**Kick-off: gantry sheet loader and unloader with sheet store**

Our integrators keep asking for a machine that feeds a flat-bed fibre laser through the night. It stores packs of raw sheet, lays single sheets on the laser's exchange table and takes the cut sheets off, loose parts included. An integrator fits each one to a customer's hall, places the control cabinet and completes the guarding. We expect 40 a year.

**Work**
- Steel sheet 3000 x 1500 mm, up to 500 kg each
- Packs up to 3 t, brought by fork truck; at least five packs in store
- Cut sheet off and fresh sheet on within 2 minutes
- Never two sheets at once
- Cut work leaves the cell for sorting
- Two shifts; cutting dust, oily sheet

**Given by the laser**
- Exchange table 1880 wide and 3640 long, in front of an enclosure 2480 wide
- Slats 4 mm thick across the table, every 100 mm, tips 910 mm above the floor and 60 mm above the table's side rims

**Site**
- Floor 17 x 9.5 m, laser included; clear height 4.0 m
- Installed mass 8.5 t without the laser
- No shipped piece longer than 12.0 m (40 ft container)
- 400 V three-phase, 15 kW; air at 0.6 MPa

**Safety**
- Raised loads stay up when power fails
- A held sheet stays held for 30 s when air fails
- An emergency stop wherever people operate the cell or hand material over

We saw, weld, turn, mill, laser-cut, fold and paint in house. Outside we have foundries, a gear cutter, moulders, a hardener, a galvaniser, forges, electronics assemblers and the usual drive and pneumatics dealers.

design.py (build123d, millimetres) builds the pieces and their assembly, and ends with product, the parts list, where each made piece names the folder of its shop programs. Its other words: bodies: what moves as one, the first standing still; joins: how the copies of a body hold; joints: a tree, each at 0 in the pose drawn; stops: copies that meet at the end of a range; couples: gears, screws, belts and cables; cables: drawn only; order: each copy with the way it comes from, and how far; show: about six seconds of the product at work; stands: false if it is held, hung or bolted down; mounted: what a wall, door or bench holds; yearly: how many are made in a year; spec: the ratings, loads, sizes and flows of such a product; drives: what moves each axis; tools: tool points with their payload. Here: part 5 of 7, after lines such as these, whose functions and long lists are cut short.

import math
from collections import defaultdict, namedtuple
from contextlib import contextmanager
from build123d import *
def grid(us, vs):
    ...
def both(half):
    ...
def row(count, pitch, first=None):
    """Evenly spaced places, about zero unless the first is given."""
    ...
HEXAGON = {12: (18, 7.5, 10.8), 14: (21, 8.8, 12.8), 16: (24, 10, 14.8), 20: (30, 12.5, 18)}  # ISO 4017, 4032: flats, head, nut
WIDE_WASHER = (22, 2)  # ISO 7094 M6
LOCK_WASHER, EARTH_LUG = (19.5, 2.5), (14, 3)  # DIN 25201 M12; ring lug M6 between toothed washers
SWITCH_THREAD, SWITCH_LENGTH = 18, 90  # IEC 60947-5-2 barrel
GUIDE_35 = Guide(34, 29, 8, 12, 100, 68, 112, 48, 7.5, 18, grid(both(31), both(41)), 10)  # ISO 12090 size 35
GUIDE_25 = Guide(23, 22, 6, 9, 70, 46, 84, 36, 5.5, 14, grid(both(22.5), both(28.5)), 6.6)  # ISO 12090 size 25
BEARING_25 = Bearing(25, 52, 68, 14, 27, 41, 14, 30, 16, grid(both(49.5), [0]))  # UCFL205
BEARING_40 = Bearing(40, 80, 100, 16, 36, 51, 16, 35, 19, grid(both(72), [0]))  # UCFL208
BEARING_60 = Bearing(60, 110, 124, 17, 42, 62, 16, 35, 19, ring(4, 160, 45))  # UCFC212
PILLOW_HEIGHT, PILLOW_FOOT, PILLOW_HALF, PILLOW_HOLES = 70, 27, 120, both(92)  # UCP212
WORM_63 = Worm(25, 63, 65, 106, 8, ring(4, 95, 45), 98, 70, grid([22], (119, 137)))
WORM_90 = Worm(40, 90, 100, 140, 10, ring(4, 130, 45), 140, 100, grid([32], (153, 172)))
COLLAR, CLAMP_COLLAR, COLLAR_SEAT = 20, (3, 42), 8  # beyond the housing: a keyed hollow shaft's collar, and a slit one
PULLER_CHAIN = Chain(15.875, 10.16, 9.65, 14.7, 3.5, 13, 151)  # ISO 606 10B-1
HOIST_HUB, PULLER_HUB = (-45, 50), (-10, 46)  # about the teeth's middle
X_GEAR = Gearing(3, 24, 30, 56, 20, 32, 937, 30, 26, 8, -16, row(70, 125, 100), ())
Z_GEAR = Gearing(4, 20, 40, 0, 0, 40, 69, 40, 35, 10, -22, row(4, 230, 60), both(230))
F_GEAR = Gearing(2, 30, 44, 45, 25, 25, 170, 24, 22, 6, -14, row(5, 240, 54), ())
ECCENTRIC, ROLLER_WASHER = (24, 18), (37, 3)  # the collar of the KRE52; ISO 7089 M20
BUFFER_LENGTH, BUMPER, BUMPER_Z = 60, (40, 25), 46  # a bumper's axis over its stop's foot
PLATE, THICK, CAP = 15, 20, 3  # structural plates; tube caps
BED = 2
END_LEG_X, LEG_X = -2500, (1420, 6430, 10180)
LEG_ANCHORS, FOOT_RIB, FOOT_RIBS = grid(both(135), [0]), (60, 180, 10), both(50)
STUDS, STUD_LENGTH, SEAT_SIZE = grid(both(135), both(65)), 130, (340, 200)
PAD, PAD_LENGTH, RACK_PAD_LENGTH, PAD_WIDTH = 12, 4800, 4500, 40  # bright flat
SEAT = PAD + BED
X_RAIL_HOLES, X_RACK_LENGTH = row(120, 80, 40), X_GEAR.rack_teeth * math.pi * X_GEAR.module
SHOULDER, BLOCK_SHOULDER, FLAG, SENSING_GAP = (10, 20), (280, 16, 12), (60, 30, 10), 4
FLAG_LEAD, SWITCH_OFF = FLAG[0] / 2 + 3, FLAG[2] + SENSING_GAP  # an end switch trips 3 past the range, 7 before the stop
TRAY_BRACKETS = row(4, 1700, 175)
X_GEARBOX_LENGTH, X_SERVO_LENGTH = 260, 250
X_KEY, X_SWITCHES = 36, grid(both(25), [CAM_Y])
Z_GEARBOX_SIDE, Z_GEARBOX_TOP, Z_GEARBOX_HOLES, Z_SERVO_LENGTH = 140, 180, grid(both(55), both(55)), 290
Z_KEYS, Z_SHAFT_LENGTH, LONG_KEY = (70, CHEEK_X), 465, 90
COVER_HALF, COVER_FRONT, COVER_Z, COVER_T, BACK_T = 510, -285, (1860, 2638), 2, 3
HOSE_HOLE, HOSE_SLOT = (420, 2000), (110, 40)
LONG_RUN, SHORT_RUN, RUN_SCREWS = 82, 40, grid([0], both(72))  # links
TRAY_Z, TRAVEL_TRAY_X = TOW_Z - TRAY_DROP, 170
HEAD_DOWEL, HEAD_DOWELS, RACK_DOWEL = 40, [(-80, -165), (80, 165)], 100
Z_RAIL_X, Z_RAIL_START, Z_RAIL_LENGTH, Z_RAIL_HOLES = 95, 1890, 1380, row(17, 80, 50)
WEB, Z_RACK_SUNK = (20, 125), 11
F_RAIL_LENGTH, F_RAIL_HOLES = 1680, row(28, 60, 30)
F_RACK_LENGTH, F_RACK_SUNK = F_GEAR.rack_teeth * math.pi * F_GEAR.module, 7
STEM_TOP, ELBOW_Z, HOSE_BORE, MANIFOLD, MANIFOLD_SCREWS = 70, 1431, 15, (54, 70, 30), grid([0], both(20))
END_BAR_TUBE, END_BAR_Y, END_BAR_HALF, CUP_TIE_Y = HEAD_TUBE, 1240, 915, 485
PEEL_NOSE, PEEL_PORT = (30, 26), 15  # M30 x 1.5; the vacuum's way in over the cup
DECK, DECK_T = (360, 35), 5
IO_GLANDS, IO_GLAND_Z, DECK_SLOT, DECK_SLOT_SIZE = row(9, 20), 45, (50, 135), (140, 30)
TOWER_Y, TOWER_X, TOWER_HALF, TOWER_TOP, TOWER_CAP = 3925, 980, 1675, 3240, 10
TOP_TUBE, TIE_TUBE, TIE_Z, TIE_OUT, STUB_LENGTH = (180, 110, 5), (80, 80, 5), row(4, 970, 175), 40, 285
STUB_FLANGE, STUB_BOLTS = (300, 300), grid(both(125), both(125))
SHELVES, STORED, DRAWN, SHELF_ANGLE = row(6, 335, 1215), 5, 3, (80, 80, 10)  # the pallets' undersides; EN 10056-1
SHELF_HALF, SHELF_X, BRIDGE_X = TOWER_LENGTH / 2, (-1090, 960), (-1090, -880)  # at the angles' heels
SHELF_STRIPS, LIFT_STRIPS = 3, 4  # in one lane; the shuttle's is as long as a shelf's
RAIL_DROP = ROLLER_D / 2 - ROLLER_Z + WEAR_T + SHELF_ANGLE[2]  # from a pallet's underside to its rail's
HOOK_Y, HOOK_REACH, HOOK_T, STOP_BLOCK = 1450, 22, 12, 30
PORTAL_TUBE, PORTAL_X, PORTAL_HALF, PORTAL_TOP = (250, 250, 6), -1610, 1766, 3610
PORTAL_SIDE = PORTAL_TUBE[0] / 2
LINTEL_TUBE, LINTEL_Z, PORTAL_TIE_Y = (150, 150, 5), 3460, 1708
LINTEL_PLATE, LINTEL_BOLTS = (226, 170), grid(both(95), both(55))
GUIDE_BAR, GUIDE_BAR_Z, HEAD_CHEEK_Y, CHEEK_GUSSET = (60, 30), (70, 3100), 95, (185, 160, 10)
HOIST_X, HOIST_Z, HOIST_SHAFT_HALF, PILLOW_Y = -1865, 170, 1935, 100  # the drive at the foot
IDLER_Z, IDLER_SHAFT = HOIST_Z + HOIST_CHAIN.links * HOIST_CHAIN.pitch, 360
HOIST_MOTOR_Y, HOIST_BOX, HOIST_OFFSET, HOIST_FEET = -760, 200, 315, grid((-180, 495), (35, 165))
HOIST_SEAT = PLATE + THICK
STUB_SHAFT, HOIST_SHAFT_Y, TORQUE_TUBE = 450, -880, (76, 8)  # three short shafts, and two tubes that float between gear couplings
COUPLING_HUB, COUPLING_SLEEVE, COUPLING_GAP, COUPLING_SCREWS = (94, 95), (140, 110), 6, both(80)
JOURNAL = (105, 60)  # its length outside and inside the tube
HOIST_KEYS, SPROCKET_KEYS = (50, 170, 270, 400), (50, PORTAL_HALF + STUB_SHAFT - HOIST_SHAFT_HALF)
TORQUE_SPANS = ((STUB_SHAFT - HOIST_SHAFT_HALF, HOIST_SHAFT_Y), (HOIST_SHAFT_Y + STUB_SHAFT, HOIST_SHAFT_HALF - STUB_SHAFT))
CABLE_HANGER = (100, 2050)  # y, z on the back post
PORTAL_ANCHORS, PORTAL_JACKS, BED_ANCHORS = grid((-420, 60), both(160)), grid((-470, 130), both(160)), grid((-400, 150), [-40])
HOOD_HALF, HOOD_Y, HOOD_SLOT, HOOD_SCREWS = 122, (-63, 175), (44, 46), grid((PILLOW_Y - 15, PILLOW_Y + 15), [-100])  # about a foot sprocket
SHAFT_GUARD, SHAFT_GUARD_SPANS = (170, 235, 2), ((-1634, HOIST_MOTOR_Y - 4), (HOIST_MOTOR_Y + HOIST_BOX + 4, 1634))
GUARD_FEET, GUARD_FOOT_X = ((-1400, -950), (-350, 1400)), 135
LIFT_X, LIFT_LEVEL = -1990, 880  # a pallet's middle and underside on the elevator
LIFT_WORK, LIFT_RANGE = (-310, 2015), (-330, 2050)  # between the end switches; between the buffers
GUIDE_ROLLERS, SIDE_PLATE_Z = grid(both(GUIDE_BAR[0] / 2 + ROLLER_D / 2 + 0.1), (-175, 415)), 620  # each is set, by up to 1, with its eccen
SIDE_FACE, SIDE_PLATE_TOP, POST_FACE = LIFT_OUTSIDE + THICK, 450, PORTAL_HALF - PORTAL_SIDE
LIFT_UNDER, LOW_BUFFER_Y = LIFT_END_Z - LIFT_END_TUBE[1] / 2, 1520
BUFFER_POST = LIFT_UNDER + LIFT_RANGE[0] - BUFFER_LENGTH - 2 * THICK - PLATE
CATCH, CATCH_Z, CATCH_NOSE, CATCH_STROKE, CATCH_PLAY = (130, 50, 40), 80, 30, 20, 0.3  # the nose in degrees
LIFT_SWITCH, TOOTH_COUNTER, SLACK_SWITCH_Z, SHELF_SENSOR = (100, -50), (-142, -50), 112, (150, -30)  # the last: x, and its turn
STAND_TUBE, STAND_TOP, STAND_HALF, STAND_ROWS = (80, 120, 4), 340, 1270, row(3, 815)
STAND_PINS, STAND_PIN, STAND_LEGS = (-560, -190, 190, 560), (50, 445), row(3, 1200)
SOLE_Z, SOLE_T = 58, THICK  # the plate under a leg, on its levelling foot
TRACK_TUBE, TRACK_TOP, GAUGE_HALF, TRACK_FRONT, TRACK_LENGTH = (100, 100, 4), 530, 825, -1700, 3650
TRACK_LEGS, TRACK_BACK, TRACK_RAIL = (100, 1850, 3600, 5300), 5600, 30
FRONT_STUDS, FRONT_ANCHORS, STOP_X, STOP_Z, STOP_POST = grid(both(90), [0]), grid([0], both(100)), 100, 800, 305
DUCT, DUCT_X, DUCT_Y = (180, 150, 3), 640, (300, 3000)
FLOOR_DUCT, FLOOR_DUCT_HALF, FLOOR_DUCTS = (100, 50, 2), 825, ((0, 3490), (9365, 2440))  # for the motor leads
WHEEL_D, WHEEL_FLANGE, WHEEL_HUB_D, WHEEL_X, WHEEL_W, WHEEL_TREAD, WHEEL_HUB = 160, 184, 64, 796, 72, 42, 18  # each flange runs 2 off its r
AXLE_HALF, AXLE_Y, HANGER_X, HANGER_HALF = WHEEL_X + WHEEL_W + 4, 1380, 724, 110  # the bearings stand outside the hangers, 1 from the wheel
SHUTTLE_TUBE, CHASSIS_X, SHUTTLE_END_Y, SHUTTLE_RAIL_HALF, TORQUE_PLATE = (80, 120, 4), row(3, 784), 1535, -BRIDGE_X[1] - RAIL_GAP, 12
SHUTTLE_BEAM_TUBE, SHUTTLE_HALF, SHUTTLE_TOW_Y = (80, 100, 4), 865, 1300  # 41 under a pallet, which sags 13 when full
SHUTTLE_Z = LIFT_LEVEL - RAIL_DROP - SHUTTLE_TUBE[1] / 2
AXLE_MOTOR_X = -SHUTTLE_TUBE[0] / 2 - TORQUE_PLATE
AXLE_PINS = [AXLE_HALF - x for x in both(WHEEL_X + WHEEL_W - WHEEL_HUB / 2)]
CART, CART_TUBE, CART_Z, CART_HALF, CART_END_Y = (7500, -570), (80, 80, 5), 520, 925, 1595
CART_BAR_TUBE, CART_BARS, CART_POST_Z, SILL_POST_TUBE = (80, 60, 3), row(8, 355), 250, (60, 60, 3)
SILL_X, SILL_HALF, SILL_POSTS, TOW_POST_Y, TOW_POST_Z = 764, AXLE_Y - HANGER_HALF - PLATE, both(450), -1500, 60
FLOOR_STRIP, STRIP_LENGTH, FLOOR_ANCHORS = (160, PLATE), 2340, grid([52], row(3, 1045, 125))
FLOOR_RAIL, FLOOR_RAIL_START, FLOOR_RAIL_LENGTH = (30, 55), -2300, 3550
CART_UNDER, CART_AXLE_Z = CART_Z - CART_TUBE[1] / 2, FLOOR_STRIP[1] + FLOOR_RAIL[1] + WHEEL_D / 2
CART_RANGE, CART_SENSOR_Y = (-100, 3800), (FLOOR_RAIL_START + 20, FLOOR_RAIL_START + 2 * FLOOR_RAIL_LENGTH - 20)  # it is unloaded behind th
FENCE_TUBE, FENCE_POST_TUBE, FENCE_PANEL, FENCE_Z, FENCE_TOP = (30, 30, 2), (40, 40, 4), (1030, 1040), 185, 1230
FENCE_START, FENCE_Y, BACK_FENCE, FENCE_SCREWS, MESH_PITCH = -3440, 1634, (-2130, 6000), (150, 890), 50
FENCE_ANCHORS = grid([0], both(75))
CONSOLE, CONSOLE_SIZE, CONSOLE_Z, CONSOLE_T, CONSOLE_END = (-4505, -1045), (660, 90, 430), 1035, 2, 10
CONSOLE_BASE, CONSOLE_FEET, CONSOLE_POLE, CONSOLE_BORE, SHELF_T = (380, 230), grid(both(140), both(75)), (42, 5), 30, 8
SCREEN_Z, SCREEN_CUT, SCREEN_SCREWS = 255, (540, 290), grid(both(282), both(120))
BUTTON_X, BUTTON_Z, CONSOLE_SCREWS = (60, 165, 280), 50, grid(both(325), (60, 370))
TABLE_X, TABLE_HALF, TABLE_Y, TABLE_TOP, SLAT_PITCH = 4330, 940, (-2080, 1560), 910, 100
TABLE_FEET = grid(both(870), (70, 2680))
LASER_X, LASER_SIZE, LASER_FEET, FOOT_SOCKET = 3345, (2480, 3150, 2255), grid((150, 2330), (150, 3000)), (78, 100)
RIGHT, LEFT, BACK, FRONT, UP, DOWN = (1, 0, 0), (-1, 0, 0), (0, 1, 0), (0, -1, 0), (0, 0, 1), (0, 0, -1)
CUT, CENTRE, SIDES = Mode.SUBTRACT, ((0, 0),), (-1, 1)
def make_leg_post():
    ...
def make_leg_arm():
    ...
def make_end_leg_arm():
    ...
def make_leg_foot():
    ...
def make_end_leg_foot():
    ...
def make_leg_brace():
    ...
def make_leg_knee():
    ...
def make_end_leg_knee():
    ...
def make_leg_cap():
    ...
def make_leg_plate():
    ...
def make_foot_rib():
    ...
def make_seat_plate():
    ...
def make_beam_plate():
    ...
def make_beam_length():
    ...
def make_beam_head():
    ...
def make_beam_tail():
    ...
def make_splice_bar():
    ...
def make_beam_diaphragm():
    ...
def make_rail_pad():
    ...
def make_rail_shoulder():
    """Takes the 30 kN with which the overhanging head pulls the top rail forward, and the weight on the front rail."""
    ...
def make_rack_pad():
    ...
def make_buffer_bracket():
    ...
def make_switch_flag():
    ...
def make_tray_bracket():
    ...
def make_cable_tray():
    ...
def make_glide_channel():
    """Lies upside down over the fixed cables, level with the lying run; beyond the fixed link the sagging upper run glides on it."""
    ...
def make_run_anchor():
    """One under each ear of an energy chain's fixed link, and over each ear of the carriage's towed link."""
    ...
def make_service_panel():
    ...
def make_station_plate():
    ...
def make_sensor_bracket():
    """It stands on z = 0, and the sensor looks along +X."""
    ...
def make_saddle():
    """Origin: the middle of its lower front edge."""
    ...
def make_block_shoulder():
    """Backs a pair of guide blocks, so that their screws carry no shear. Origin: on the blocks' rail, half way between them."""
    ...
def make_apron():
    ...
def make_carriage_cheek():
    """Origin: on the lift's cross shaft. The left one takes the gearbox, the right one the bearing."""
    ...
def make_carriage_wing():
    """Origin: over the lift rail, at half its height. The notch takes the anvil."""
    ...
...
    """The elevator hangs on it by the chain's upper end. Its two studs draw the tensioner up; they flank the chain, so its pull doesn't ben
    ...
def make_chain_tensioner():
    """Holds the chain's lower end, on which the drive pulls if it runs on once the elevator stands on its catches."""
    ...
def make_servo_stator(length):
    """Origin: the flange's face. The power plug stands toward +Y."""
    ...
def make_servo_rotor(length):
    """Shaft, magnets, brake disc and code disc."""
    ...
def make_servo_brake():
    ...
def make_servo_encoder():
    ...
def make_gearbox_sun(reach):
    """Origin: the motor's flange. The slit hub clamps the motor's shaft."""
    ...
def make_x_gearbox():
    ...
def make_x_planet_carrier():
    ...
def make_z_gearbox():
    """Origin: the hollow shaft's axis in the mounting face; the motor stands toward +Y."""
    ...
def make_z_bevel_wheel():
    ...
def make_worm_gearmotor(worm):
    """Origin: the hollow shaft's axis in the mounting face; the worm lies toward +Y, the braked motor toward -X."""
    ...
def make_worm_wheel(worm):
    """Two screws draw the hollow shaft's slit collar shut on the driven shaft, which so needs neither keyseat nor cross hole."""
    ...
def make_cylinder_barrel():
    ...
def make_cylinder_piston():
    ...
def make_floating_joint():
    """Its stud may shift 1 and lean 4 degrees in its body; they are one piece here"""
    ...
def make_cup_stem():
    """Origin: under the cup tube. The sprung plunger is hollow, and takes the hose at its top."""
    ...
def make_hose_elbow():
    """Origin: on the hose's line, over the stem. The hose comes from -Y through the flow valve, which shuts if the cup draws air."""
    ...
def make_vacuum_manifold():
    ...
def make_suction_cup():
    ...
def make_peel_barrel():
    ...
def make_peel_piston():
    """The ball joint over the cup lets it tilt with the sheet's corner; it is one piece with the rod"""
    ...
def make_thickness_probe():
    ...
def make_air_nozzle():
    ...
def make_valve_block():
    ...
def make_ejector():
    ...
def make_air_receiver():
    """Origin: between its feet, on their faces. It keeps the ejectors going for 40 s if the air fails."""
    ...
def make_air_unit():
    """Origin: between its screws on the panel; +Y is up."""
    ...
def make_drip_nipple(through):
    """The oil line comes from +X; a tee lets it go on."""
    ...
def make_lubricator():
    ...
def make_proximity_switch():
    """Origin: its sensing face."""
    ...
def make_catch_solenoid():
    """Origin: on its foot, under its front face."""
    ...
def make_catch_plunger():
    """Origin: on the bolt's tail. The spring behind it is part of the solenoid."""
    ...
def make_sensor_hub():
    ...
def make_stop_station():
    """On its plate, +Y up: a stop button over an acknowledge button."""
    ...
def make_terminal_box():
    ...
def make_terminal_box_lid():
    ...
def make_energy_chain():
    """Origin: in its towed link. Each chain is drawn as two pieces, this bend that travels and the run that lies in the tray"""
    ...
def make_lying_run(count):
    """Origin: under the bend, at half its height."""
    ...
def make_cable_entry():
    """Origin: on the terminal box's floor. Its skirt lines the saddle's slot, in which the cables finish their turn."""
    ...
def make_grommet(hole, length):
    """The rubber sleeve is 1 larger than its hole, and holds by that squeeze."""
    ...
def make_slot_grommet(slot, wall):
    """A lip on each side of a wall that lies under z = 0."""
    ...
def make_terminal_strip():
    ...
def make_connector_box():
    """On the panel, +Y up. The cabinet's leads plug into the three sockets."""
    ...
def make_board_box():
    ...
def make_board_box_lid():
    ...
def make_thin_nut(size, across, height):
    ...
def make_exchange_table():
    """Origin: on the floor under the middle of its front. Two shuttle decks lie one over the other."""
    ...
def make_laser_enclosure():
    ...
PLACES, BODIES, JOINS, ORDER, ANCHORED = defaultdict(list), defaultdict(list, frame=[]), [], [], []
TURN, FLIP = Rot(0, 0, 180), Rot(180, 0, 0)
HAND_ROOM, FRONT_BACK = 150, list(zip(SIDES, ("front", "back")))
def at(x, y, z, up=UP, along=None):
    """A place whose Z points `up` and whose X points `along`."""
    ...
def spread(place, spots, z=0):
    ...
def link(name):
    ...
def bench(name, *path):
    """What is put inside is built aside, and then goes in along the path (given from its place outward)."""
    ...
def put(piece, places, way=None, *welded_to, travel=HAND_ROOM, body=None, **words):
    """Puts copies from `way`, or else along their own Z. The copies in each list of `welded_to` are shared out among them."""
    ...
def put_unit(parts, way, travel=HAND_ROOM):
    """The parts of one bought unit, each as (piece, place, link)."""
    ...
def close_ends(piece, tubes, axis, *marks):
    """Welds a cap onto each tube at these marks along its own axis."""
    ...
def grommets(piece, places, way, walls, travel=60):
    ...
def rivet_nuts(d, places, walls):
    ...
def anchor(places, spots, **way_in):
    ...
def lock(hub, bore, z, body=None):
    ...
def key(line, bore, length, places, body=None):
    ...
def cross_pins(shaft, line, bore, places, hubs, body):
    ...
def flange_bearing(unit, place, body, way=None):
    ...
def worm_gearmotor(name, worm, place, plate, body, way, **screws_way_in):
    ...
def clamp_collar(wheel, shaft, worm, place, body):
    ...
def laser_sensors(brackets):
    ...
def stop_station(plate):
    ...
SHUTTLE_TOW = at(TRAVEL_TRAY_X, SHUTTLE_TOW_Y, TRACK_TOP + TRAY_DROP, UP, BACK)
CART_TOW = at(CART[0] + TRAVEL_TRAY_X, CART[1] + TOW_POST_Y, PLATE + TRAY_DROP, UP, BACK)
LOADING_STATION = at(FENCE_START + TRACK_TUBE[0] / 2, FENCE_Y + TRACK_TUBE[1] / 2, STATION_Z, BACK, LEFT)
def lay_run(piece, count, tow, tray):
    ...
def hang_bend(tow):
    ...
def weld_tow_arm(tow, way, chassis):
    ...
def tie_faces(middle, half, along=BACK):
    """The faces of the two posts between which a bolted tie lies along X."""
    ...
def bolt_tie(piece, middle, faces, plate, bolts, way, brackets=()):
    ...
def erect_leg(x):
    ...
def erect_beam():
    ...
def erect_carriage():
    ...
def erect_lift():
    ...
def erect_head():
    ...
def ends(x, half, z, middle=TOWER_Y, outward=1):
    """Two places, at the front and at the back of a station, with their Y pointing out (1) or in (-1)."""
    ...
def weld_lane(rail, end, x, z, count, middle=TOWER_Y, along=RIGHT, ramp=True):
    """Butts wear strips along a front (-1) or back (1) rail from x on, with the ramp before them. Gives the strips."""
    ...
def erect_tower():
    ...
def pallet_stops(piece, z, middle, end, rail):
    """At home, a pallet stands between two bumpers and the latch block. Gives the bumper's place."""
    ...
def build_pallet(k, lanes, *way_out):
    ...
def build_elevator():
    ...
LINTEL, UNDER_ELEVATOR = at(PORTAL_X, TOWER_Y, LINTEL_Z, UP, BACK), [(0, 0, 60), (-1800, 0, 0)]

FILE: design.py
def erect_portal_post(end, name):
    y = TOWER_Y + end * PORTAL_HALF
    base, top = Pos(PORTAL_X, y, 0), at(HOIST_X, y, IDLER_Z, BACK)
    cheeks = [at(HOIST_X, y + side * HEAD_CHEEK_Y, IDLER_Z, (0, side, 0), (-side, 0, 0)) for side in SIDES]
    inward, flange = (0, -end, 0), Pos(-TOWER_X, TOWER_Y + end * TOWER_HALF, TOWER_TOP + PLATE)
    highest = SIDE_PLATE_Z + SIDE_PLATE_TOP + LIFT_RANGE[1] + BUFFER_LENGTH + THICK + BUFFER_POST
    stops = [Pos(PORTAL_X, TOWER_Y + end * LOW_BUFFER_Y, PLATE), at(PORTAL_X, TOWER_Y + end * (POST_FACE - TIE_TUBE[0] / 2), highest, DOWN)]
    with bench(f"{name} portal post", (0, end * 400, 0)):
        plate = put("Portal plate", base * at(0, 0, PLATE / 2, (0, 0, -end)))
        post = put("Portal post", base * Pos(0, 0, PLATE), UP, plate)
        put("Guide bar", base * Pos(0, -end * (PORTAL_SIDE + GUIDE_BAR[1] / 2), GUIDE_BAR_Z[0]), (0, -end, 0), post)
        put("Catch rack", Pos(PORTAL_X, TOWER_Y + end * (POST_FACE - THICK / 2), SIDE_PLATE_Z + CATCH_Z - CATCH[2] / 2), inward, post)
        struts = put("Buffer post", stops, inward, plate + post)
        put("Elevator stop", [stop * Pos(0, 0, BUFFER_POST) for stop in stops], inward, struts)
        close_ends("Buffer post cap", struts[1:], UP, 0)
        put("Lintel pad", tie_faces(LINTEL, POST_FACE)[end > 0], inward, post)
        tie = put("Portal tie", Pos(PORTAL_X + PORTAL_SIDE, TOWER_Y + end * PORTAL_TIE_Y, LINTEL_Z), RIGHT, post)
        stub = put("Tower stub", flange * Pos(0, 0, PLATE), RIGHT, tie)
        put("Stub flange", flange, DOWN, stub)
        close_ends("Leg cap", stub, UP, STUB_LENGTH)
        if end > 0:
            put("Switch flag", [at(PORTAL_X + LIFT_SWITCH[0], TOWER_Y + POST_FACE, SIDE_PLATE_Z + LIFT_SWITCH[1] + z + side * FLAG_LEAD, FRONT, UP)
                                for side, z in zip(SIDES, LIFT_WORK)], FRONT, post)
            put("Cable peg", base * at(PORTAL_SIDE, *CABLE_HANGER, RIGHT), RIGHT, post)
        put("Bearing riser", [Pos(HOIST_X, y + side, PLATE) for side in both(PILLOW_Y)], UP, plate)
        sides = put("Head cheek", cheeks, LEFT, post)
        put("Cheek gusset", [base * at(-PORTAL_SIDE, side, 2 * IDLER_Z - PORTAL_TOP, DOWN, LEFT) for side in both(HEAD_CHEEK_Y + THICK / 2)], LEFT, post, sides)
        put("Head shield", at(2 * HOIST_X - PORTAL_X + PORTAL_SIDE, y, IDLER_Z, LEFT), LEFT, sides[:1], sides[1:])
        put("Portal cap", base * Pos(0, 0, PORTAL_TOP), UP, post)
        put("Buffer", [stop * Pos(0, 0, BUFFER_POST + THICK) for stop in stops], travel=16)
        put("Bolt M16x25", spread(base, PORTAL_JACKS, 25))
        with link(f"{name} top sprocket"):
            put("Hoist sprocket", top, DOWN, travel=250)
            with bench(f"{name} top shaft", (0, 400, 0)):
                put("Idler shaft", top * Pos(0, 0, -IDLER_SHAFT / 2))
                key(top, BEARING_60.bore, LONG_KEY, [0])
            lock(top, BEARING_60.bore, HOIST_HUB[1] - 12)
        for cheek in cheeks:
            flange_bearing(BEARING_60, cheek * Pos(0, 0, THICK), f"{name} top sprocket")
            lock(cheek, BEARING_60.bore, THICK + BEARING_60.collar - 7, f"{name} top sprocket")
    ANCHORED.extend(plate)
    anchor([base], PORTAL_ANCHORS[:2], path=UNDER_ELEVATOR)
    anchor([base], PORTAL_ANCHORS[2:])
    put("Bolt M16x35", spread(flange, STUB_BOLTS, PLATE), travel=50)


def erect_hoist():
    def line(y, way=1):
        return at(HOIST_X, TOWER_Y + y, HOIST_Z, (0, way, 0), LEFT)

    def pillow_block(end, side):
        place = at(HOIST_X, TOWER_Y + end * PORTAL_HALF + side * (PILLOW_Y - unit.top / 2), HOIST_Z, (0, side, 0), (-side, 0, 0))
        put_unit([("Pillow housing", place, "frame"), ("Pillow insert", place, None)], (0, end, 0), 400)
        lock(place, unit.bore, unit.collar - 7)
        bolts.append([place * at(x, PILLOW_FOOT - PILLOW_HEIGHT, unit.top / 2, BACK) for x in PILLOW_HOLES])

    bed, motor, unit, bolts = Pos(HOIST_X, TOWER_Y + HOIST_MOTOR_Y, 0), line(HOIST_MOTOR_Y), BEARING_60, []
    ANCHORED.extend(put("Hoist bed", bed, LEFT))
    put("Hoist pad", [bed * Pos(-x, HOIST_BOX / 2, PLATE) for x, _ in HOIST_FEET[::2]], UP, ANCHORED[-1:])
    with link("hoist shaft"), bench("hoist drive", *UNDER_ELEVATOR):
        put("Hoist shaft", line(HOIST_SHAFT_Y))
        key(line(HOIST_SHAFT_Y), unit.bore, LONG_KEY, HOIST_KEYS)
        put_unit([("Hoist gearmotor", motor, "frame"), ("Hoist gear wheel", motor, None)], BACK, 400)
        lock(motor, unit.bore, HOIST_BOX + COLLAR / 2)
        for end, name, span in zip(SIDES, ("Front", "Back"), TORQUE_SPANS):
            journals, stub = [line(y - side * COUPLING_GAP, -side) for y, side in zip(span, SIDES)], line(end * (HOIST_SHAFT_HALF - STUB_SHAFT), end)
            inner, outer = [line(y - side * COUPLING_GAP / 2) for y, side in zip(span, SIDES)][::end]
            put("Gear coupling", inner, (0, end, 0))
            with bench(f"{name} torque tube", (0, end * 200, 0)):
                length = put(f"{name} torque tube", journals[0] * Pos(0, 0, JOURNAL[0]))
                for side, journal in zip(SIDES, journals):
                    put("Tube journal", journal, (0, side, 0), length)
                for journal in journals:
                    key(journal, unit.bore, LONG_KEY, HOIST_KEYS[:1])
            put("Gear coupling", outer, (0, end, 0))
            with bench(f"{name} sprocket shaft", (0, end * 200, 0)):
                put("Sprocket shaft", stub)
                key(stub, unit.bore, LONG_KEY, SPROCKET_KEYS[:1])
            for coupling, z in grid((inner, outer), COUPLING_SCREWS):
                lock(coupling, unit.bore, z)
            pillow_block(end, -end)
            key(stub, unit.bore, LONG_KEY, SPROCKET_KEYS[1:])
            put("Hoist sprocket", line(end * PORTAL_HALF), (0, end, 0), travel=250)
            lock(line(end * PORTAL_HALF), unit.bore, HOIST_HUB[1] - 12)
            pillow_block(end, end)
    anchor([bed], BED_ANCHORS)
    for places in (*bolts, *[motor * at(x, HOIST_SEAT + PILLOW_FOOT - HOIST_Z, z, BACK) for x, z in HOIST_FEET]):
        put("Bolt M16x45", places, travel=350)
    guard_hoist()
    put("Hoist chain", [at(HOIST_X, TOWER_Y + y, HOIST_Z, BACK, UP) for y in both(PORTAL_HALF)], in_place="wound")


def guard_hoist():
    """A hood over each foot sprocket, against its outer riser, and a tunnel over each half of the shaft."""
    hoods = ends(HOIST_X + HOOD_HALF - COVER_T / 2 - PILLOW_HALF, PORTAL_HALF, HOIST_Z)
    for (end, name), hood, (start, _), ys in zip(FRONT_BACK, hoods, SHAFT_GUARD_SPANS, GUARD_FEET):
        with bench(f"{name} hood", (0, 0, 250), (0, end * 400, 0)):
            sheet = put(f"{name.title()} sprocket hood", hood)
            put("Hood collar", hood * Pos(0, HOOD_Y[0] - BACK_T, 0), (0, -end, 0), sheet)
            put("Hood end", hood * Pos(0, HOOD_Y[1], 0), (0, end, 0), sheet)
        put("Button screw M6x12", [at(HOIST_X - PILLOW_HALF - COVER_T, TOWER_Y + end * (PORTAL_HALF + y), HOIST_Z + z, LEFT) for y, z in HOOD_SCREWS])
        feet = [at(HOIST_X + side * GUARD_FOOT_X, TOWER_Y + y, 0, UP, (side, 0, 0)) for side, y in grid(SIDES, ys)]
        with bench(f"{name} shaft guard", (0, 0, 350), (-1800, 0, 0)):
            tunnel = put(f"{name.title()} shaft guard", at(HOIST_X, TOWER_Y + start, PLATE + SHAFT_GUARD[1], DOWN, BACK))
            ANCHORED.extend(put("Guard foot", feet, DOWN, tunnel))
        anchor(feet, CENTRE)


def levelling_feet(places, legs):
    put("Sole plate", [place * Pos(0, 0, SOLE_Z) for place in places], DOWN, legs)
    with bench(f"feet of {legs[0]}", (0, 0, -HAND_ROOM)):
        feet = put("Levelling foot", places)
        put("Nut M16", [place * Pos(0, 0, SOLE_Z - HEXAGON[16][2]) for place in places])
    return feet


def erect_loading_stand():
    centre, level = Pos(LIFT_X, TOWER_Y, 0), STAND_TOP - STAND_TUBE[1] / 2
    with bench("loading stand", (0, 0, 1200)):
        beams = put("Stand beam", spread(centre, grid(both(STAND_PINS[-1]), [0]), level))
        close_ends("Stand cap", beams, BACK, *both(STAND_HALF))
        ties = put("Stand tie", spread(centre, grid([0], STAND_ROWS), STAND_TOP - TIE_TUBE[1] / 2), UP, beams[:1], beams[1:])
        put("Stand pin", spread(centre, grid(both(STAND_PINS[-1]), STAND_ROWS), STAND_TOP), UP, beams)
        put("Stand pin", spread(centre, [(x, y) for y in STAND_ROWS for x in STAND_PINS[1:3]], STAND_TOP), UP, ties)
        feet = spread(centre, grid(both(STAND_PINS[-1]), STAND_LEGS))
        ANCHORED.extend(levelling_feet(feet, put("Stand leg", [foot * Pos(0, 0, SOLE_Z + SOLE_T) for foot in feet], DOWN, beams)))

# Shuttle and cart are driven by friction, so they park by the true distance to a sensor at each end of their way.
SHUTTLE_SENSORS = [at(STOP_X, y, TRACK_TOP + STOP_POST + CAP, UP, way) for y, way in ((TRACK_FRONT, BACK), (TRACK_BACK, FRONT))]
CART_SENSORS = [at(CART[0] + GAUGE_HALF, y, CART_AXLE_Z - WHEEL_D / 2, UP, way) for y, way in zip(CART_SENSOR_Y, (BACK, FRONT))]


def on_sleepers(piece, place, marks):
    """A duct or tray along its own X, over plates that are anchored to the floor."""
    sleepers = [place * Pos(x, 0, -place.position.Z) * Rot(0, 0, 90) for x in marks]
    ANCHORED.extend(put("Leg plate", sleepers, FRONT))
    laid = put(piece, place, UP, *[[name] for name in ANCHORED[-len(marks):]])
    anchor(sleepers, LEG_ANCHORS, path=[(0, 0, 250), (0, -1500, 0)])
    return laid


def erect_track():
    level, start = TRACK_TOP - TRACK_TUBE[1] / 2, TRACK_FRONT + TRACK_TUBE[0] / 2
    corners = [Pos(x, TRACK_FRONT, 0) for x in both(GAUGE_HALF)]
    studs = [stud for corner in corners for stud in spread(corner, FRONT_STUDS)]
    on_sleepers("Cable duct", at(DUCT_X, DUCT_Y[0], PLATE, UP, BACK), (300, DUCT_Y[1] - DUCT_Y[0] - 300))
    for x, y in FLOOR_DUCTS:
        on_sleepers("Floor duct", Pos(x, y, PLATE + FLOOR_DUCT[1] / 2), both(FLOOR_DUCT_HALF - 325))
    with bench("track", (0, 0, 70), (0, -3700, 0)):
        front = put("Track front", Pos(0, TRACK_FRONT, level))
        close_ends("Track cap", front, RIGHT, *both(GAUGE_HALF + TRACK_TUBE[0] / 2))
        beams, ties = front, []
        for y in row(2, TRACK_LENGTH, start):
            beams = put("Track beam", [Pos(x, y, level) for x in both(GAUGE_HALF)], BACK, beams)
            put("Track rail", [Pos(x, y, TRACK_TOP + TRACK_RAIL / 2) for x in both(GAUGE_HALF)], UP, beams)
            ties += put("Track tie", [Pos(0, tie, level) for tie in (*TRACK_LEGS, TRACK_BACK) if y < tie < y + TRACK_LENGTH], DOWN, beams[:1], beams[1:])
            feet = [Pos(x, leg, 0) for x in both(GAUGE_HALF) for leg in TRACK_LEGS if y < leg < y + TRACK_LENGTH]
            levelling_feet(feet, put("Track leg", [foot * Pos(0, 0, SOLE_Z + SOLE_T) for foot in feet], DOWN, beams))
        tray = put("Cable tray", at(TRAVEL_TRAY_X, 0, TRACK_TOP, UP, BACK), UP, *[[tie] for tie in ties[:-1]])
        legs = put("Track leg", [corner * Pos(0, 0, SOLE_Z + SOLE_T) for corner in corners], DOWN, front)
        put("Front sole", [corner * Pos(0, 0, SOLE_Z) for corner in corners], DOWN, legs)
        stops = [Pos(STOP_X, TRACK_FRONT, TRACK_TOP), Pos(STOP_X, TRACK_BACK, TRACK_TOP) * TURN]
        posts, seats = put("Stop post", stops, UP, front + ties[-1:]), [stop * at(0, CART_TUBE[1] / 2, STOP_Z - TRACK_TOP, BACK) for stop in stops]
        put("Sensor bracket", SHUTTLE_SENSORS, UP, close_ends("Square cap", posts, UP, STOP_POST))
        close_ends("Track cap", beams, BACK, TRACK_LENGTH)
        lay_run("Travel run", SHORT_RUN, SHUTTLE_TOW, tray)
        laser_sensors(SHUTTLE_SENSORS)
        rivet_nuts(12, seats, posts)
        put("Buffer", seats)
        with bench("track shoes", (0, 0, -200)):
            ANCHORED.extend(put("Front floor plate", corners))
            put("Levelling stud", [stud * Pos(0, 0, STUD_LENGTH + 1) for stud in studs])
            for z in (PLATE, SOLE_Z - HEXAGON[20][2]):
                put("Nut M20", [stud * Pos(0, 0, z) for stud in studs])
        put("Nut M20", [stud * Pos(0, 0, SOLE_Z + SOLE_T) for stud in studs])
    anchor(corners, FRONT_ANCHORS)


def weld_hangers(centre, carriers, middle, *sills):
    put("Axle hanger", [centre * at(side * HANGER_X, y, 0, UP, (side, 0, 0)) for side in SIDES for y in both(AXLE_Y)], DOWN, carriers, *sills, travel=250)
    put("Torque plate", centre * Pos(AXLE_MOTOR_X, -AXLE_Y, 0), LEFT, middle)


def fit_running_gear(name, centre):
    """Two axles with flanged wheels; the gearmotor sits on the front one."""
    for y, kind in zip(both(AXLE_Y), ("Drive", "Trailing")):
        body, line = f"{name} {kind.lower()} axle", centre * at(AXLE_HALF, y, 0, LEFT, FRONT)
        bearings = [centre * at(side * (HANGER_X + THICK), y, 0, (side, 0, 0), (0, -side, 0)) for side in SIDES]
        for bearing in bearings:
            flange_bearing(BEARING_40, bearing, body)
        place = line * Pos(0, 0, AXLE_HALF - AXLE_MOTOR_X)
        wheel = kind == "Drive" and worm_gearmotor("Travel", WORM_90, place, TORQUE_PLATE, body, DOWN)
        axle = put(f"{kind} axle", line, RIGHT, travel=1800, body=body)
        for bearing in bearings:
            lock(bearing, BEARING_40.bore, BEARING_40.collar - 7, body)
        if wheel:
            clamp_collar(wheel, axle, WORM_90, place, body)
        hubs = put("Rail wheel", [centre * at(side * WHEEL_X, y, 0, (side, 0, 0), FRONT) for side in SIDES], body=body)
        cross_pins(axle, line, BEARING_40.bore, AXLE_PINS, hubs, body)


def erect_shuttle():
    centre = Pos(0, 0, TRACK_TOP + TRACK_RAIL + WHEEL_D / 2)
    with bench("shuttle", (0, 0, 60), (2000, 0, 0)):
        beams = put("Shuttle beam", [Pos(x, 0, SHUTTLE_Z - (SHUTTLE_TUBE[1] - SHUTTLE_BEAM_TUBE[1]) / 2) for x in CHASSIS_X])
        end_beams = put("Shuttle end", ends(0, SHUTTLE_END_Y, SHUTTLE_Z, 0), UP, *[[name] for name in beams])
        close_ends("Shuttle cap", end_beams, RIGHT, *both(SHUTTLE_HALF))
        rails = put("Shuttle rail", ends(0, SHELF_HALF, LIFT_LEVEL - RAIL_DROP, 0, -1), UP, end_beams)
        lanes = [weld_lane([rail], end, -SHUTTLE_RAIL_HALF, LIFT_LEVEL, SHELF_STRIPS, middle=0, ramp=False) for end, rail in zip(SIDES, rails)]
        weld_hangers(centre, beams[::2], beams[1:2])
        weld_tow_arm(SHUTTLE_TOW, FRONT, end_beams[1:])
        put("Bumper", [pallet_stops("Shuttle stop", LIFT_LEVEL, 0, end, [rail]) for end, rail in zip(SIDES, rails)], travel=30)
        fit_running_gear("shuttle", centre)
        hang_bend(SHUTTLE_TOW)
    build_pallet(STORED, lanes, (-300, 0, 0), (0, 0, 100), (0, -3500, 0))


def erect_parts_cart():
    start = Pos(CART[0], FLOOR_RAIL_START, 0)
    tracks = spread(start, grid(both(GAUGE_HALF), row(3, FLOOR_RAIL_LENGTH - STRIP_LENGTH / 2, 0)))  # the lead passes between two strips
    strips = put("Floor strip", tracks)
    ANCHORED.extend(strips)
    rails = []
    for side, half in grid(range(2), range(2)):
        place = tracks[3 * side] * Pos(0, half * FLOOR_RAIL_LENGTH, FLOOR_STRIP[1] + FLOOR_RAIL[1] / 2)
        rails += put("Floor rail", place, UP, *[[strip] for strip in strips[3 * side + half:][:2]])
    put("Sensor bracket", CART_SENSORS, UP, rails[2:])
    chock = AXLE_Y + math.sqrt(STOP_BLOCK * (WHEEL_D - STOP_BLOCK)) + STOP_BLOCK / 2
    put("Wheel chock", [Pos(CART[0] + x, CART[1] + travel + end * chock, CART_AXLE_Z - WHEEL_D / 2)
                        for x in both(GAUGE_HALF) for end, travel in zip(SIDES, CART_RANGE)], UP, rails)
    anchor(tracks, FLOOR_ANCHORS)
    laser_sensors(CART_SENSORS)
    lay_run("Travel run", SHORT_RUN, CART_TOW, on_sleepers("Cart tray", start * at(TRAVEL_TRAY_X, 0, PLATE, UP, BACK), TRAY_BRACKETS))
    floor = Pos(*CART, 0)
    with link("parts cart"), bench("parts cart", (0, 0, 300)):
        beams = put("Cart beam", spread(floor, grid(CHASSIS_X, [0]), CART_Z))
        end_beams = put("Cart end", ends(CART[0], CART_END_Y, CART_Z, CART[1]), UP, *[[name] for name in beams])
        bars = put("Cart bar", spread(floor, grid([0], CART_BARS), CART_Z + (CART_TUBE[1] + CART_BAR_TUBE[1]) / 2), UP, *[[name] for name in beams])
        close_ends("Square cap", end_beams, RIGHT, *both(CART_HALF))
        close_ends("Cart bar cap", bars, RIGHT, *both(CART_HALF))
        posts = put("Wheel post", spread(floor, grid(CHASSIS_X[::2], both(AXLE_Y)), CART_POST_Z), DOWN, beams[::2])
        tow = put("Tow post", floor * Pos(0, TOW_POST_Y, TOW_POST_Z), DOWN, beams[1:2])
        struts = put("Sill post", spread(floor, grid(both(SILL_X + 8), SILL_POSTS), CART_AXLE_Z + CART_TUBE[1] / 2), DOWN, beams[::2])
        sills = put("Cart sill", spread(floor, grid(both(SILL_X), [0]), CART_AXLE_Z), DOWN, struts[::2], struts[1::2])
        weld_hangers(floor * Pos(0, 0, CART_AXLE_Z), posts, tow, close_ends("Sill end", sills, BACK, *both(SILL_HALF)))
        weld_tow_arm(CART_TOW, RIGHT, tow)
        fit_running_gear("cart", floor * Pos(0, 0, CART_AXLE_Z))
        hang_bend(CART_TOW)


def erect_fence(x, y, posts):
    """A run of posts from x, with a mesh panel between each two."""
    width, height = FENCE_PANEL
    panels = []
    for k, (piece, section) in enumerate(posts):
        foot = Pos(x + section[0] / 2, y, 0)
        ANCHORED.extend(put("Fence foot", foot))
        post = put(piece, foot * Pos(0, 0, PLATE), UP, ANCHORED[-1:])
        close_ends(piece.replace("post", "cap"), post, UP, FENCE_TOP - PLATE)
        if piece == "Fence end post":
            put("Station plate", LOADING_STATION, BACK, post)
            stop_station(LOADING_STATION)
        rivet_nuts(8, [foot * at(side * section[0] / 2, 0, FENCE_Z + z, (side, 0, 0))
                       for side, z in grid(SIDES, FENCE_SCREWS) if 0 <= k + side < len(posts)], post)
        anchor([foot], FENCE_ANCHORS)
        panels.append(Pos(x + section[0] + width / 2, y, FENCE_Z))
        x += section[0] + width
    for panel in panels[:-1]:
        with bench(f"fence panel at {panel.position.X:.0f}", (0, 0, 1100)):
            stiles = put("Fence stile", [panel * at(side * (width - FENCE_TUBE[0]) / 2, 0, 0, UP, (-side, 0, 0)) for side in SIDES])
            rails = put("Fence rail", [panel * Pos(0, 0, z) for z in (FENCE_TUBE[1] / 2, height - FENCE_TUBE[1] / 2)], FRONT, stiles[:1], stiles[1:])
            close_ends("Stile cap", stiles, UP, height)
            put("Fence mesh", panel * at(0, FENCE_TUBE[1] / 2, height / 2, BACK), BACK, rails[:1], rails[1:])
        put("Cap screw M8x12", [panel * at(side * (width / 2 - FENCE_TUBE[2]), 0, z, (-side, 0, 0)) for side in SIDES for z in FENCE_SCREWS])


def erect_console():
    floor, shell = Pos(*CONSOLE, 0), Pos(*CONSOLE, CONSOLE_Z)
    face, back = shell * at(0, -CONSOLE_SIZE[1] / 2, 0, FRONT), shell * Pos(0, CONSOLE_SIZE[1] / 2, 0)
    with bench("console stand", (0, 0, 200)):
        base = put("Console base", floor * Pos(0, 0, SOLE_Z))
        pole = put("Console pole", floor * Pos(0, 0, SOLE_Z + SOLE_T), UP, base)
        shelf = put("Keyboard shelf", shell * Pos(0, 0, -SHELF_T), UP, pole)
        housing = put("Console shell", shell, UP, shelf)
        put("Console end", [shell * Pos(x, 0, 0) for x in both((CONSOLE_SIZE[0] - CONSOLE_END) / 2)], BACK, housing)
        grommets("Console grommet", [floor * at(0, 0, SOLE_Z, DOWN), shell * Pos(0, 0, CONSOLE_T)], None, base + housing)
        ANCHORED.extend(put("Console foot", spread(floor, CONSOLE_FEET), DOWN))
        put("Nut M16", spread(floor, CONSOLE_FEET, SOLE_Z + SOLE_T))
    put("Touch panel", face * Pos(0, SCREEN_Z, 0))
    put("Cap screw M5x10", spread(face * Pos(0, SCREEN_Z, 0) * FLIP, SCREEN_SCREWS, CONSOLE_T))
    buttons = spread(face, grid(BUTTON_X, [BUTTON_Z]))
    put("Start button", buttons[:2])
    put("Stop button", buttons[2])
    put("Button nut", [button * FLIP * Pos(0, 0, CONSOLE_T) for button in buttons])
    put("Console back", back, BACK)
    put("Cap screw M5x10", [back * at(x, CONSOLE_T, z, BACK) for x, z in CONSOLE_SCREWS])


def erect_cell():
    for piece, place, feet in (("Exchange table", Pos(TABLE_X, TABLE_Y[0], 0), TABLE_FEET), ("Laser enclosure", Pos(LASER_X, TABLE_Y[1], 0), LASER_FEET)):
        pads = put("Levelling foot", spread(place, feet))
        ANCHORED.extend(pads)
        JOINS.extend([machine, pad, "rests"] for machine in put(piece, place) for pad in pads)
    for x in (END_LEG_X, *LEG_X):
        erect_leg(x)
    erect_beam()
    with link("carriage"):
        erect_carriage()
        erect_lift()
    with link("ram"):
        erect_head()
    erect_tower()
    with link("elevator"):
        build_elevator()
    for end, name in FRONT_BACK:
        erect_portal_post(end, name)
    bolt_tie("Portal lintel", LINTEL, tie_faces(LINTEL, POST_FACE), "Lintel plate", LINTEL_BOLTS, (0, 0, 400))
    erect_hoist()
    erect_loading_stand()
    erect_track()
    with link("shuttle"):
        erect_shuttle()
    erect_parts_cart()
    plain = ("Fence post", FENCE_POST_TUBE)
    erect_fence(FENCE_START, FENCE_Y, [("Fence end post", TRACK_TUBE), plain, plain])
    erect_fence(*BACK_FENCE, [plain, plain])
    erect_console()


def copies(piece, shape):
    return [place * shape for place in PLACES[piece]]


# ================================================================ assembly

if __name__ == "__main__":
    erect_cell()
    assembly = Compound(children=[
        *copies("Levelling foot", make_levelling_foot()),  # Levelling foot
        *copies("Exchange table", make_exchange_table()),  # Exchange table
        *copies("Laser enclosure", make_laser_enclosure()),  # Laser enclosure
        *copies("End leg foot", make_end_leg_foot()),  # End leg foot
        *copies("Leg plate", make_leg_plate()),  # Leg plate
        *copies("Foot rib", make_foot_rib()),  # Foot rib
        *copies("Leg post", make_leg_post()),  # Leg post
        *copies("End leg arm", make_end_leg_arm()),  # End leg arm
        *copies("Leg brace", make_leg_brace()),  # Leg brace
        *copies("End leg knee", make_end_leg_knee()),  # End leg knee
        *copies("Leg cap", make_leg_cap()),  # Leg cap
        *copies("Seat plate", make_seat_plate()),  # Seat plate
        *copies("Floor anchor", make_floor_anchor()),  # Floor anchor
        *copies("Leg foot", make_leg_foot()),  # Leg foot
        *copies("Leg arm", make_leg_arm()),  # Leg arm
        *copies("Leg knee", make_leg_knee()),  # Leg knee
        *copies("Service panel", make_service_panel()),  # Service panel
        *copies("Station plate", make_station_plate()),  # Station plate
        *copies("Stop station", make_stop_station()),  # Stop station
        *copies("Connector box", make_connector_box()),  # Connector box
        *copies("Button screw M6x12", make_button_screw(6, 12)),  # Button screw M6x12
        *copies("Earth lug", make_washer(6, EARTH_LUG)),  # Earth lug
        *copies("Air unit", make_air_unit()),  # Air unit
        *copies("Beam diaphragm", make_beam_diaphragm()),  # Beam diaphragm
        *copies("Beam length", make_beam_length()),  # Beam length
        *copies("Beam head", make_beam_head()),  # Beam head
        *copies("Beam tail", make_beam_tail()),  # Beam tail
        *copies("Splice bar", make_splice_bar()),  # Splice bar
        *copies("Bolt M16x25", make_bolt(16, 25)),  # Bolt M16x25
        *copies("Beam plate", make_beam_plate()),  # Beam plate
        *copies("Rail pad", make_rail_pad()),  # Rail pad
        *copies("Rail shoulder", make_rail_shoulder()),  # Rail shoulder
        *copies("Rack pad", make_rack_pad()),  # Rack pad
        *copies("Tray bracket", make_tray_bracket()),  # Tray bracket
        *copies("Cable tray", make_cable_tray()),  # Cable tray
        *copies("Glide channel", make_glide_channel()),  # Glide channel
        *copies("Run anchor", make_run_anchor()),  # Run anchor
        *copies("Beam run", make_lying_run(LONG_RUN)),  # Beam run
        *copies("Buffer bracket", make_buffer_bracket()),  # Buffer bracket
        *copies("Buffer rib", make_ram_gusset()),  # Buffer rib
        *copies("Switch flag", make_switch_flag()),  # Switch flag
        *copies("Levelling stud", make_levelling_stud()),  # Levelling stud
        *copies("Nut M20", make_nut(20)),  # Nut M20
        *copies("X rail", make_x_rail()),  # X rail
        *copies("X rail bed", make_rail_bed(GUIDE_35, 2 * PAD_LENGTH, X_RAIL_HOLES, SHOULDER[1] - SEAT)),  # X rail bed
        *copies("Cap screw M8x30", make_cap_screw(8, 30)),  # Cap screw M8x30
        *copies("Cap screw M8x25", make_cap_screw(8, 25)),  # Cap screw M8x25
        *copies("Guide block 35", make_guide_block(GUIDE_35)),  # Guide block 35
        *copies("X block bed", make_block_bed(GUIDE_35, 10, BLOCK_SHOULDER[2] - BED)),  # X block bed
        *copies("Z block bed", make_block_bed(GUIDE_35, 10)),  # Z block bed
        *copies("X rack", make_rack(X_GEAR)),  # X rack
        *copies("X rack bed", make_rack_bed()),  # X rack bed
        *copies("Cap screw M8x40", make_cap_screw(8, 40)),  # Cap screw M8x40
        *copies("Buffer", make_buffer()),  # Buffer
        *copies("Apron", make_apron()),  # Apron
        *copies("Saddle", make_saddle()),  # Saddle
        *copies("Block shoulder", make_block_shoulder()),  # Block shoulder
        *copies("Carriage cheek", make_carriage_cheek()),  # Carriage cheek
        *copies("Carriage wing", make_carriage_wing()),  # Carriage wing
        *copies("Stop anvil", make_stop_anvil()),  # Stop anvil
        *copies("Bumper", make_bumper()),  # Bumper
        *copies("Square cap", make_square_cap()),  # Square cap
        *copies("Lock bracket", make_lock_bracket()),  # Lock bracket
        *copies("Switch bracket", make_switch_bracket()),  # Switch bracket
        *copies("X guard", make_x_guard()),  # X guard
        *copies("X guard floor", make_x_guard_floor()),  # X guard floor
        *copies("Cap screw M10x30", make_cap_screw(10, 30)),  # Cap screw M10x30
        *copies("Proximity switch", make_proximity_switch()),  # Proximity switch
        *copies("Switch nut", make_thin_nut(SWITCH_THREAD, 24, 4)),  # Switch nut
        *copies("X gearbox", make_x_gearbox()),  # X gearbox
        *copies("X gearbox sun", make_gearbox_sun(X_GEARBOX_LENGTH - 101)),  # X gearbox sun
        *copies("X planet carrier", make_x_planet_carrier()),  # X planet carrier
        *copies("Key 10x8x36", make_key(32, X_KEY)),  # Key 10x8x36
        *copies("X pinion", make_x_pinion()),  # X pinion
        *copies("Set screw M8x10", make_set_screw()),  # Set screw M8x10
        *copies("X servo stator", make_servo_stator(X_SERVO_LENGTH)),  # X servo stator
        *copies("X servo rotor", make_servo_rotor(X_SERVO_LENGTH)),  # X servo rotor
        *copies("X servo brake", make_servo_brake()),  # X servo brake
        *copies("X servo encoder", make_servo_encoder()),  # X servo encoder
        *copies("Cap screw M5x16", make_cap_screw(5, 16)),  # Cap screw M5x16
        *copies("Energy chain", make_energy_chain()),  # Energy chain
        *copies("Button screw M5x10", make_button_screw(5, 10)),  # Button screw M5x10
        *copies("Cable entry", make_cable_entry()),  # Cable entry
        *copies("Terminal box", make_terminal_box()),  # Terminal box
        *copies("Terminal strip", make_terminal_strip()),  # Terminal strip
        *copies("Terminal box lid", make_terminal_box_lid()),  # Terminal box lid
        *copies("Ram tube", make_ram_tube()),  # Ram tube
        *copies("Ram flange", make_ram_flange()),  # Ram flange
        *copies("Ram gusset", make_ram_gusset()),  # Ram gusset
        *copies("Ram lid", make_ram_lid()),  # Ram lid
        *copies("Rack web", make_rack_web()),  # Rack web
        *copies("Ram pad", make_ram_pad()),  # Ram pad
        *copies("Ram flag", make_switch_flag()),  # Ram flag
        *copies("Z rack", make_rack(Z_GEAR, Z_RACK_SUNK)),  # Z rack
        *copies("Cap screw M10x45", make_cap_screw(10, 45)),  # Cap screw M10x45
        *copies("Z rail", make_z_rail()),  # Z rail
        *copies("Z rail bed", make_rail_bed(GUIDE_35, Z_RAIL_LENGTH, Z_RAIL_HOLES)),  # Z rail bed
        *copies("Rack dowel", make_dowel(RACK_DOWEL)),  # Rack dowel
        *copies("Ram stop", make_ram_stop()),  # Ram stop
        *copies("Z gearbox", make_z_gearbox()),  # Z gearbox
        *copies("Z gearbox sun", make_gearbox_sun(Z_GEARBOX_TOP - 33)),  # Z gearbox sun
        *copies("Z bevel wheel", make_z_bevel_wheel()),  # Z bevel wheel
        *copies("Cap screw M10x35", make_cap_screw(10, 35)),  # Cap screw M10x35
        *copies("Z pinion", make_z_pinion()),  # Z pinion
        *copies("Pinion spacer", make_pinion_spacer()),  # Pinion spacer
        *copies("Z shaft", make_z_shaft()),  # Z shaft
        *copies("Key 12x8x90", make_key(40, LONG_KEY)),  # Key 12x8x90
        *copies("Shaft washer", make_shaft_washer()),  # Shaft washer
        *copies("Lock washer", make_washer(12, LOCK_WASHER)),  # Lock washer
        *copies("Bolt M12x25", make_bolt(12, 25)),  # Bolt M12x25
        *copies("Flange housing 40", make_flange_housing(BEARING_40)),  # Flange housing 40
        *copies("Bearing insert 40", make_bearing_insert(BEARING_40)),  # Bearing insert 40
        *copies("Bolt M16x35", make_bolt(16, 35)),  # Bolt M16x35
        *copies("Z servo stator", make_servo_stator(Z_SERVO_LENGTH)),  # Z servo stator
        *copies("Z servo rotor", make_servo_rotor(Z_SERVO_LENGTH)),  # Z servo rotor
        *copies("Z servo brake", make_servo_brake()),  # Z servo brake
        *copies("Z servo encoder", make_servo_encoder()),  # Z servo encoder
        *copies("Lock pin", make_lock_pin()),  # Lock pin
        *copies("Z guard", make_z_guard()),  # Z guard
        *copies("Z guard side", make_z_guard_side()),  # Z guard side
        *copies("Z guard end", make_z_guard_end()),  # Z guard end
        *copies("Drip elbow", make_drip_nipple(through=False)),  # Drip elbow
        *copies("Drip tee", make_drip_nipple(through=True)),  # Drip tee
        *copies("Nut M12", make_nut(12)),  # Nut M12
        *copies("Cover back", make_cover_back()),  # Cover back
        *copies("Rivet nut M6", make_rivet_nut(6)),  # Rivet nut M6
        *copies("Cover grommet", make_slot_grommet(HOSE_SLOT, BACK_T)),  # Cover grommet
        *copies("Carriage cover", make_carriage_cover()),  # Carriage cover
        *copies("Cover lid", make_cover_lid()),  # Cover lid
        *copies("Lubricator", make_lubricator()),  # Lubricator
        *copies("Side beam", make_side_beam()),  # Side beam
        *copies("Guide beam", make_guide_beam()),  # Guide beam
        *copies("Link plate", make_link_plate()),  # Link plate
        *copies("Outer beam", make_outer_beam()),  # Outer beam
        *copies("Yoke beam", make_yoke_beam()),  # Yoke beam
        *copies("Head cap", make_head_cap()),  # Head cap
        *copies("Head plate", make_head_plate()),  # Head plate
        *copies("Head dowel", make_dowel(HEAD_DOWEL)),  # Head dowel
        *copies("Bumper plate", make_bumper_plate()),  # Bumper plate

        *copies("Air receiver", make_air_receiver()),  # Air receiver
        *copies("Valve deck", make_valve_deck()),  # Valve deck
        *copies("Cable mast", make_cable_mast()),  # Cable mast
        *copies("Mast arm", make_mast_arm()),  # Mast arm
        *copies("Mast cap", make_stile_cap()),  # Mast cap
        *copies("Block pad", make_block_pad()),  # Block pad
        *copies("Bearing plate", make_bearing_plate()),  # Bearing plate
        *copies("Torque arm", make_torque_arm()),  # Torque arm
        *copies("Cylinder plate", make_cylinder_plate()),  # Cylinder plate
        *copies("Stripper hanger", make_stripper_hanger()),  # Stripper hanger
        *copies("Stripper bar", make_stripper_bar()),  # Stripper bar
        *copies("Stripper tube", make_stripper_tube()),  # Stripper tube
        *copies("Stripper cap", make_stripper_cap()),  # Stripper cap
        *copies("Deck grommet", make_slot_grommet(DECK_SLOT_SIZE, DECK_T)),  # Deck grommet
        *copies("Guide bush", make_guide_bush()),  # Guide bush
        *copies("Guide block 25", make_guide_block(GUIDE_25)),  # Guide block 25
        *copies("Fork block bed", make_block_bed(GUIDE_25, 6)),  # Fork block bed
        *copies("Cap screw M6x20", make_cap_screw(6, 20)),  # Cap screw M6x20
        *copies("Cylinder barrel", make_cylinder_barrel()),  # Cylinder barrel
        *copies("Cylinder piston", make_cylinder_piston()),  # Cylinder piston
        *copies("Floating joint", make_floating_joint()),  # Floating joint
        *copies("Flange housing 25", make_flange_housing(BEARING_25)),  # Flange housing 25
        *copies("Bearing insert 25", make_bearing_insert(BEARING_25)),  # Bearing insert 25
        *copies("Bolt M14x30", make_bolt(14, 30)),  # Bolt M14x30
        *copies("Fork gearmotor", make_worm_gearmotor(WORM_63)),  # Fork gearmotor
        *copies("Fork worm wheel", make_worm_wheel(WORM_63)),  # Fork worm wheel
        *copies("Fork shaft", make_fork_shaft()),  # Fork shaft
        *copies("Comb spine", make_comb_spine()),  # Comb spine
        *copies("Tine", make_tine()),  # Tine
        *copies("Comb post", make_comb_post()),  # Comb post
        *copies("Comb rail", make_comb_rail()),  # Comb rail
        *copies("Spine cap", make_spine_cap()),  # Spine cap
        *copies("Comb cap", make_comb_cap()),  # Comb cap
        *copies("Fork arm", make_fork_arm()),  # Fork arm
        *copies("Arm end", make_arm_end()),  # Arm end
        *copies("Lower rack carrier", make_lower_rack_carrier()),  # Lower rack carrier
        *copies("Fork rail", make_fork_rail()),  # Fork rail
        *copies("Fork rail bed", make_rail_bed(GUIDE_25, F_RAIL_LENGTH, F_RAIL_HOLES)),  # Fork rail bed
        *copies("Fork rack", make_rack(F_GEAR, F_RACK_SUNK)),  # Fork rack
        *copies("Cap screw M6x25", make_cap_screw(6, 25)),  # Cap screw M6x25
        *copies("Fork stop", make_fork_stop()),  # Fork stop
        *copies("Cap screw M8x16", make_cap_screw(8, 16)),  # Cap screw M8x16
        *copies("Upper rack carrier", make_upper_rack_carrier()),  # Upper rack carrier
        *copies("Fork pinion", make_fork_pinion()),  # Fork pinion
        *copies("Cross pin 8x40", make_spring_pin(40)),  # Cross pin 8x40
        *copies("Cup tube", make_cup_tube()),  # Cup tube
        *copies("Cup tie", make_cup_tie()),  # Cup tie
        *copies("Cup end bar", make_cup_end_bar()),  # Cup end bar
        *copies("Cup tube cap", make_cup_tube_cap()),  # Cup tube cap
        *copies("Bolt sleeve", make_bolt_sleeve()),  # Bolt sleeve
        *copies("Stem sleeve", make_stem_sleeve()),  # Stem sleeve
        *copies("Corner bracket", make_corner_bracket()),  # Corner bracket
        *copies("Hose grommet", make_grommet(HOSE_BORE, END_BAR_TUBE[0])),  # Hose grommet
        *copies("Guide rod", make_guide_rod()),  # Guide rod
        *copies("Bolt M12x60", make_bolt(12, 60)),  # Bolt M12x60
        *copies("Cup stem", make_cup_stem()),  # Cup stem
        *copies("Nut M16", make_nut(16)),  # Nut M16
        *copies("Suction cup", make_suction_cup()),  # Suction cup
        *copies("Hose elbow", make_hose_elbow()),  # Hose elbow
        *copies("Rivet nut M5", make_rivet_nut(5)),  # Rivet nut M5
        *copies("Vacuum manifold", make_vacuum_manifold()),  # Vacuum manifold
        *copies("Peel barrel", make_peel_barrel()),  # Peel barrel
        *copies("Peel piston", make_peel_piston()),  # Peel piston
        *copies("Thickness probe", make_thickness_probe()),  # Thickness probe
        *copies("Air nozzle", make_air_nozzle()),  # Air nozzle
        *copies("Nose nut", make_thin_nut(PEEL_NOSE[0], 41, 10)),  # Nose nut
        *copies("Valve block", make_valve_block()),  # Valve block
        *copies("Ejector", make_ejector()),  # Ejector
        *copies("Board box", make_board_box()),  # Board box
        *copies("Cap screw M5x10", make_cap_screw(5, 10)),  # Cap screw M5x10
        *copies("Head board", make_head_board()),  # Head board
        *copies("Cap screw M3x8", make_cap_screw(3, 8)),  # Cap screw M3x8
        *copies("Board box lid", make_board_box_lid()),  # Board box lid
        *copies("Bolt M16x40", make_bolt(16, 40)),  # Bolt M16x40
        *copies("Tower plate", make_tower_plate()),  # Tower plate
        *copies("Tower post", make_tower_post()),  # Tower post
        *copies("Top beam", make_top_beam()),  # Top beam
        *copies("Top tie", make_top_tie()),  # Top tie
        *copies("Tie pad", make_tie_pad()),  # Tie pad
        *copies("Tie plate", make_tie_plate()),  # Tie plate
        *copies("Sensor bracket", make_sensor_bracket()),  # Sensor bracket
        *copies("Laser sensor", make_proximity_switch()),  # Laser sensor
        *copies("Bridge rail", make_bridge_rail()),  # Bridge rail
        *copies("Back bridge rail", make_bridge_rail(-1)),  # Back bridge rail
        *copies("Shelf rail", make_shelf_rail()),  # Shelf rail
        *copies("Wear strip", make_wear_strip()),  # Wear strip
        *copies("Wear ramp", make_wear_ramp()),  # Wear ramp
        *copies("Back wear ramp", make_wear_ramp(-1)),  # Back wear ramp
        *copies("Rail corbel", make_rail_corbel()),  # Rail corbel
        *copies("Shelf latch block", make_latch_block()),  # Shelf latch block
        *copies("Shelf stop", make_shelf_stop()),  # Shelf stop
        *copies("End tie", make_end_tie()),  # End tie
        *copies("Side tie", make_side_tie()),  # Side tie
        *copies("Tower cap", make_tower_cap()),  # Tower cap
        *copies("Post flange", make_post_flange()),  # Post flange
        *copies("Stub flange", make_stub_flange()),  # Stub flange
        *copies("Tower stub", make_tower_stub()),  # Tower stub
        *copies("End guard", make_end_guard()),  # End guard
        *copies("Side guard", make_side_guard()),  # Side guard
        *copies("Pallet tube", make_pallet_tube()),  # Pallet tube
        *copies("Pallet end", make_pallet_end()),  # Pallet end
        *copies("Pallet slat", make_pallet_slat()),  # Pallet slat
        *copies("Slat cap", make_slat_cap()),  # Slat cap
        *copies("Pallet hook", make_pallet_hook()),  # Pallet hook
        *copies("Side skid", make_side_skid()),  # Side skid
        *copies("Sheet stop", make_sheet_stop()),  # Sheet stop
        *copies("Pallet latch", make_pallet_latch()),  # Pallet latch
        *copies("Shoulder screw", make_shoulder_screw()),  # Shoulder screw
        *copies("Track roller", make_track_roller()),  # Track roller
        *copies("Nut M20x1.5", make_nut(20)),  # Nut M20x1.5
        *copies("Lift beam", make_lift_beam()),  # Lift beam
        *copies("Lift end beam", make_lift_end_beam()),  # Lift end beam
        *copies("Lift cap", make_lift_cap()),  # Lift cap
        *copies("Outrigger", make_outrigger()),  # Outrigger
        *copies("Idler plate", make_idler_plate()),  # Idler plate
        *copies("Lift rail", make_lift_rail()),  # Lift rail
        *copies("Back lift rail", make_lift_rail(-1)),  # Back lift rail
        *copies("Rail keeper", make_rail_keeper()),  # Rail keeper
        *copies("Puller stop", make_puller_stop()),  # Puller stop
        *copies("Buffer striker", make_elevator_stop()),  # Buffer striker
        *copies("Lift side plate", make_lift_side_plate()),  # Lift side plate
        *copies("Chain lug", make_chain_lug()),  # Chain lug
        *copies("Chain anchor", make_chain_anchor()),  # Chain anchor
        *copies("Chain tensioner", make_chain_tensioner()),  # Chain tensioner
        *copies("Guide roller", make_track_roller(eccentric=True)),  # Guide roller
        *copies("Roller washer", make_washer(20, ROLLER_WASHER)),  # Roller washer
        *copies("Catch guide", make_catch_guide()),  # Catch guide
        *copies("Catch bolt", make_catch_bolt()),  # Catch bolt
        *copies("Catch solenoid", make_catch_solenoid()),  # Catch solenoid
        *copies("Catch plunger", make_catch_plunger()),  # Catch plunger
        *copies("Sensor hub", make_sensor_hub()),  # Sensor hub
        *copies("Guide pad", make_guide_pad()),  # Guide pad
        *copies("Wide washer", make_washer(6, WIDE_WASHER)),  # Wide washer
        *copies("Chain guide", make_chain_guide()),  # Chain guide
        *copies("Cap screw M6x55", make_cap_screw(6, 55)),  # Cap screw M6x55
        *copies("Idler stud", make_idler_stud()),  # Idler stud
        *copies("Idler sprocket", make_idler_sprocket()),  # Idler sprocket
        *copies("Puller sprocket", make_sprocket(PULLER_CHAIN, WORM_63.bore, PULLER_HUB, pinned=True)),  # Puller sprocket
        *copies("Puller shaft", make_puller_shaft()),  # Puller shaft
        *copies("Puller gearmotor", make_worm_gearmotor(WORM_63)),  # Puller gearmotor
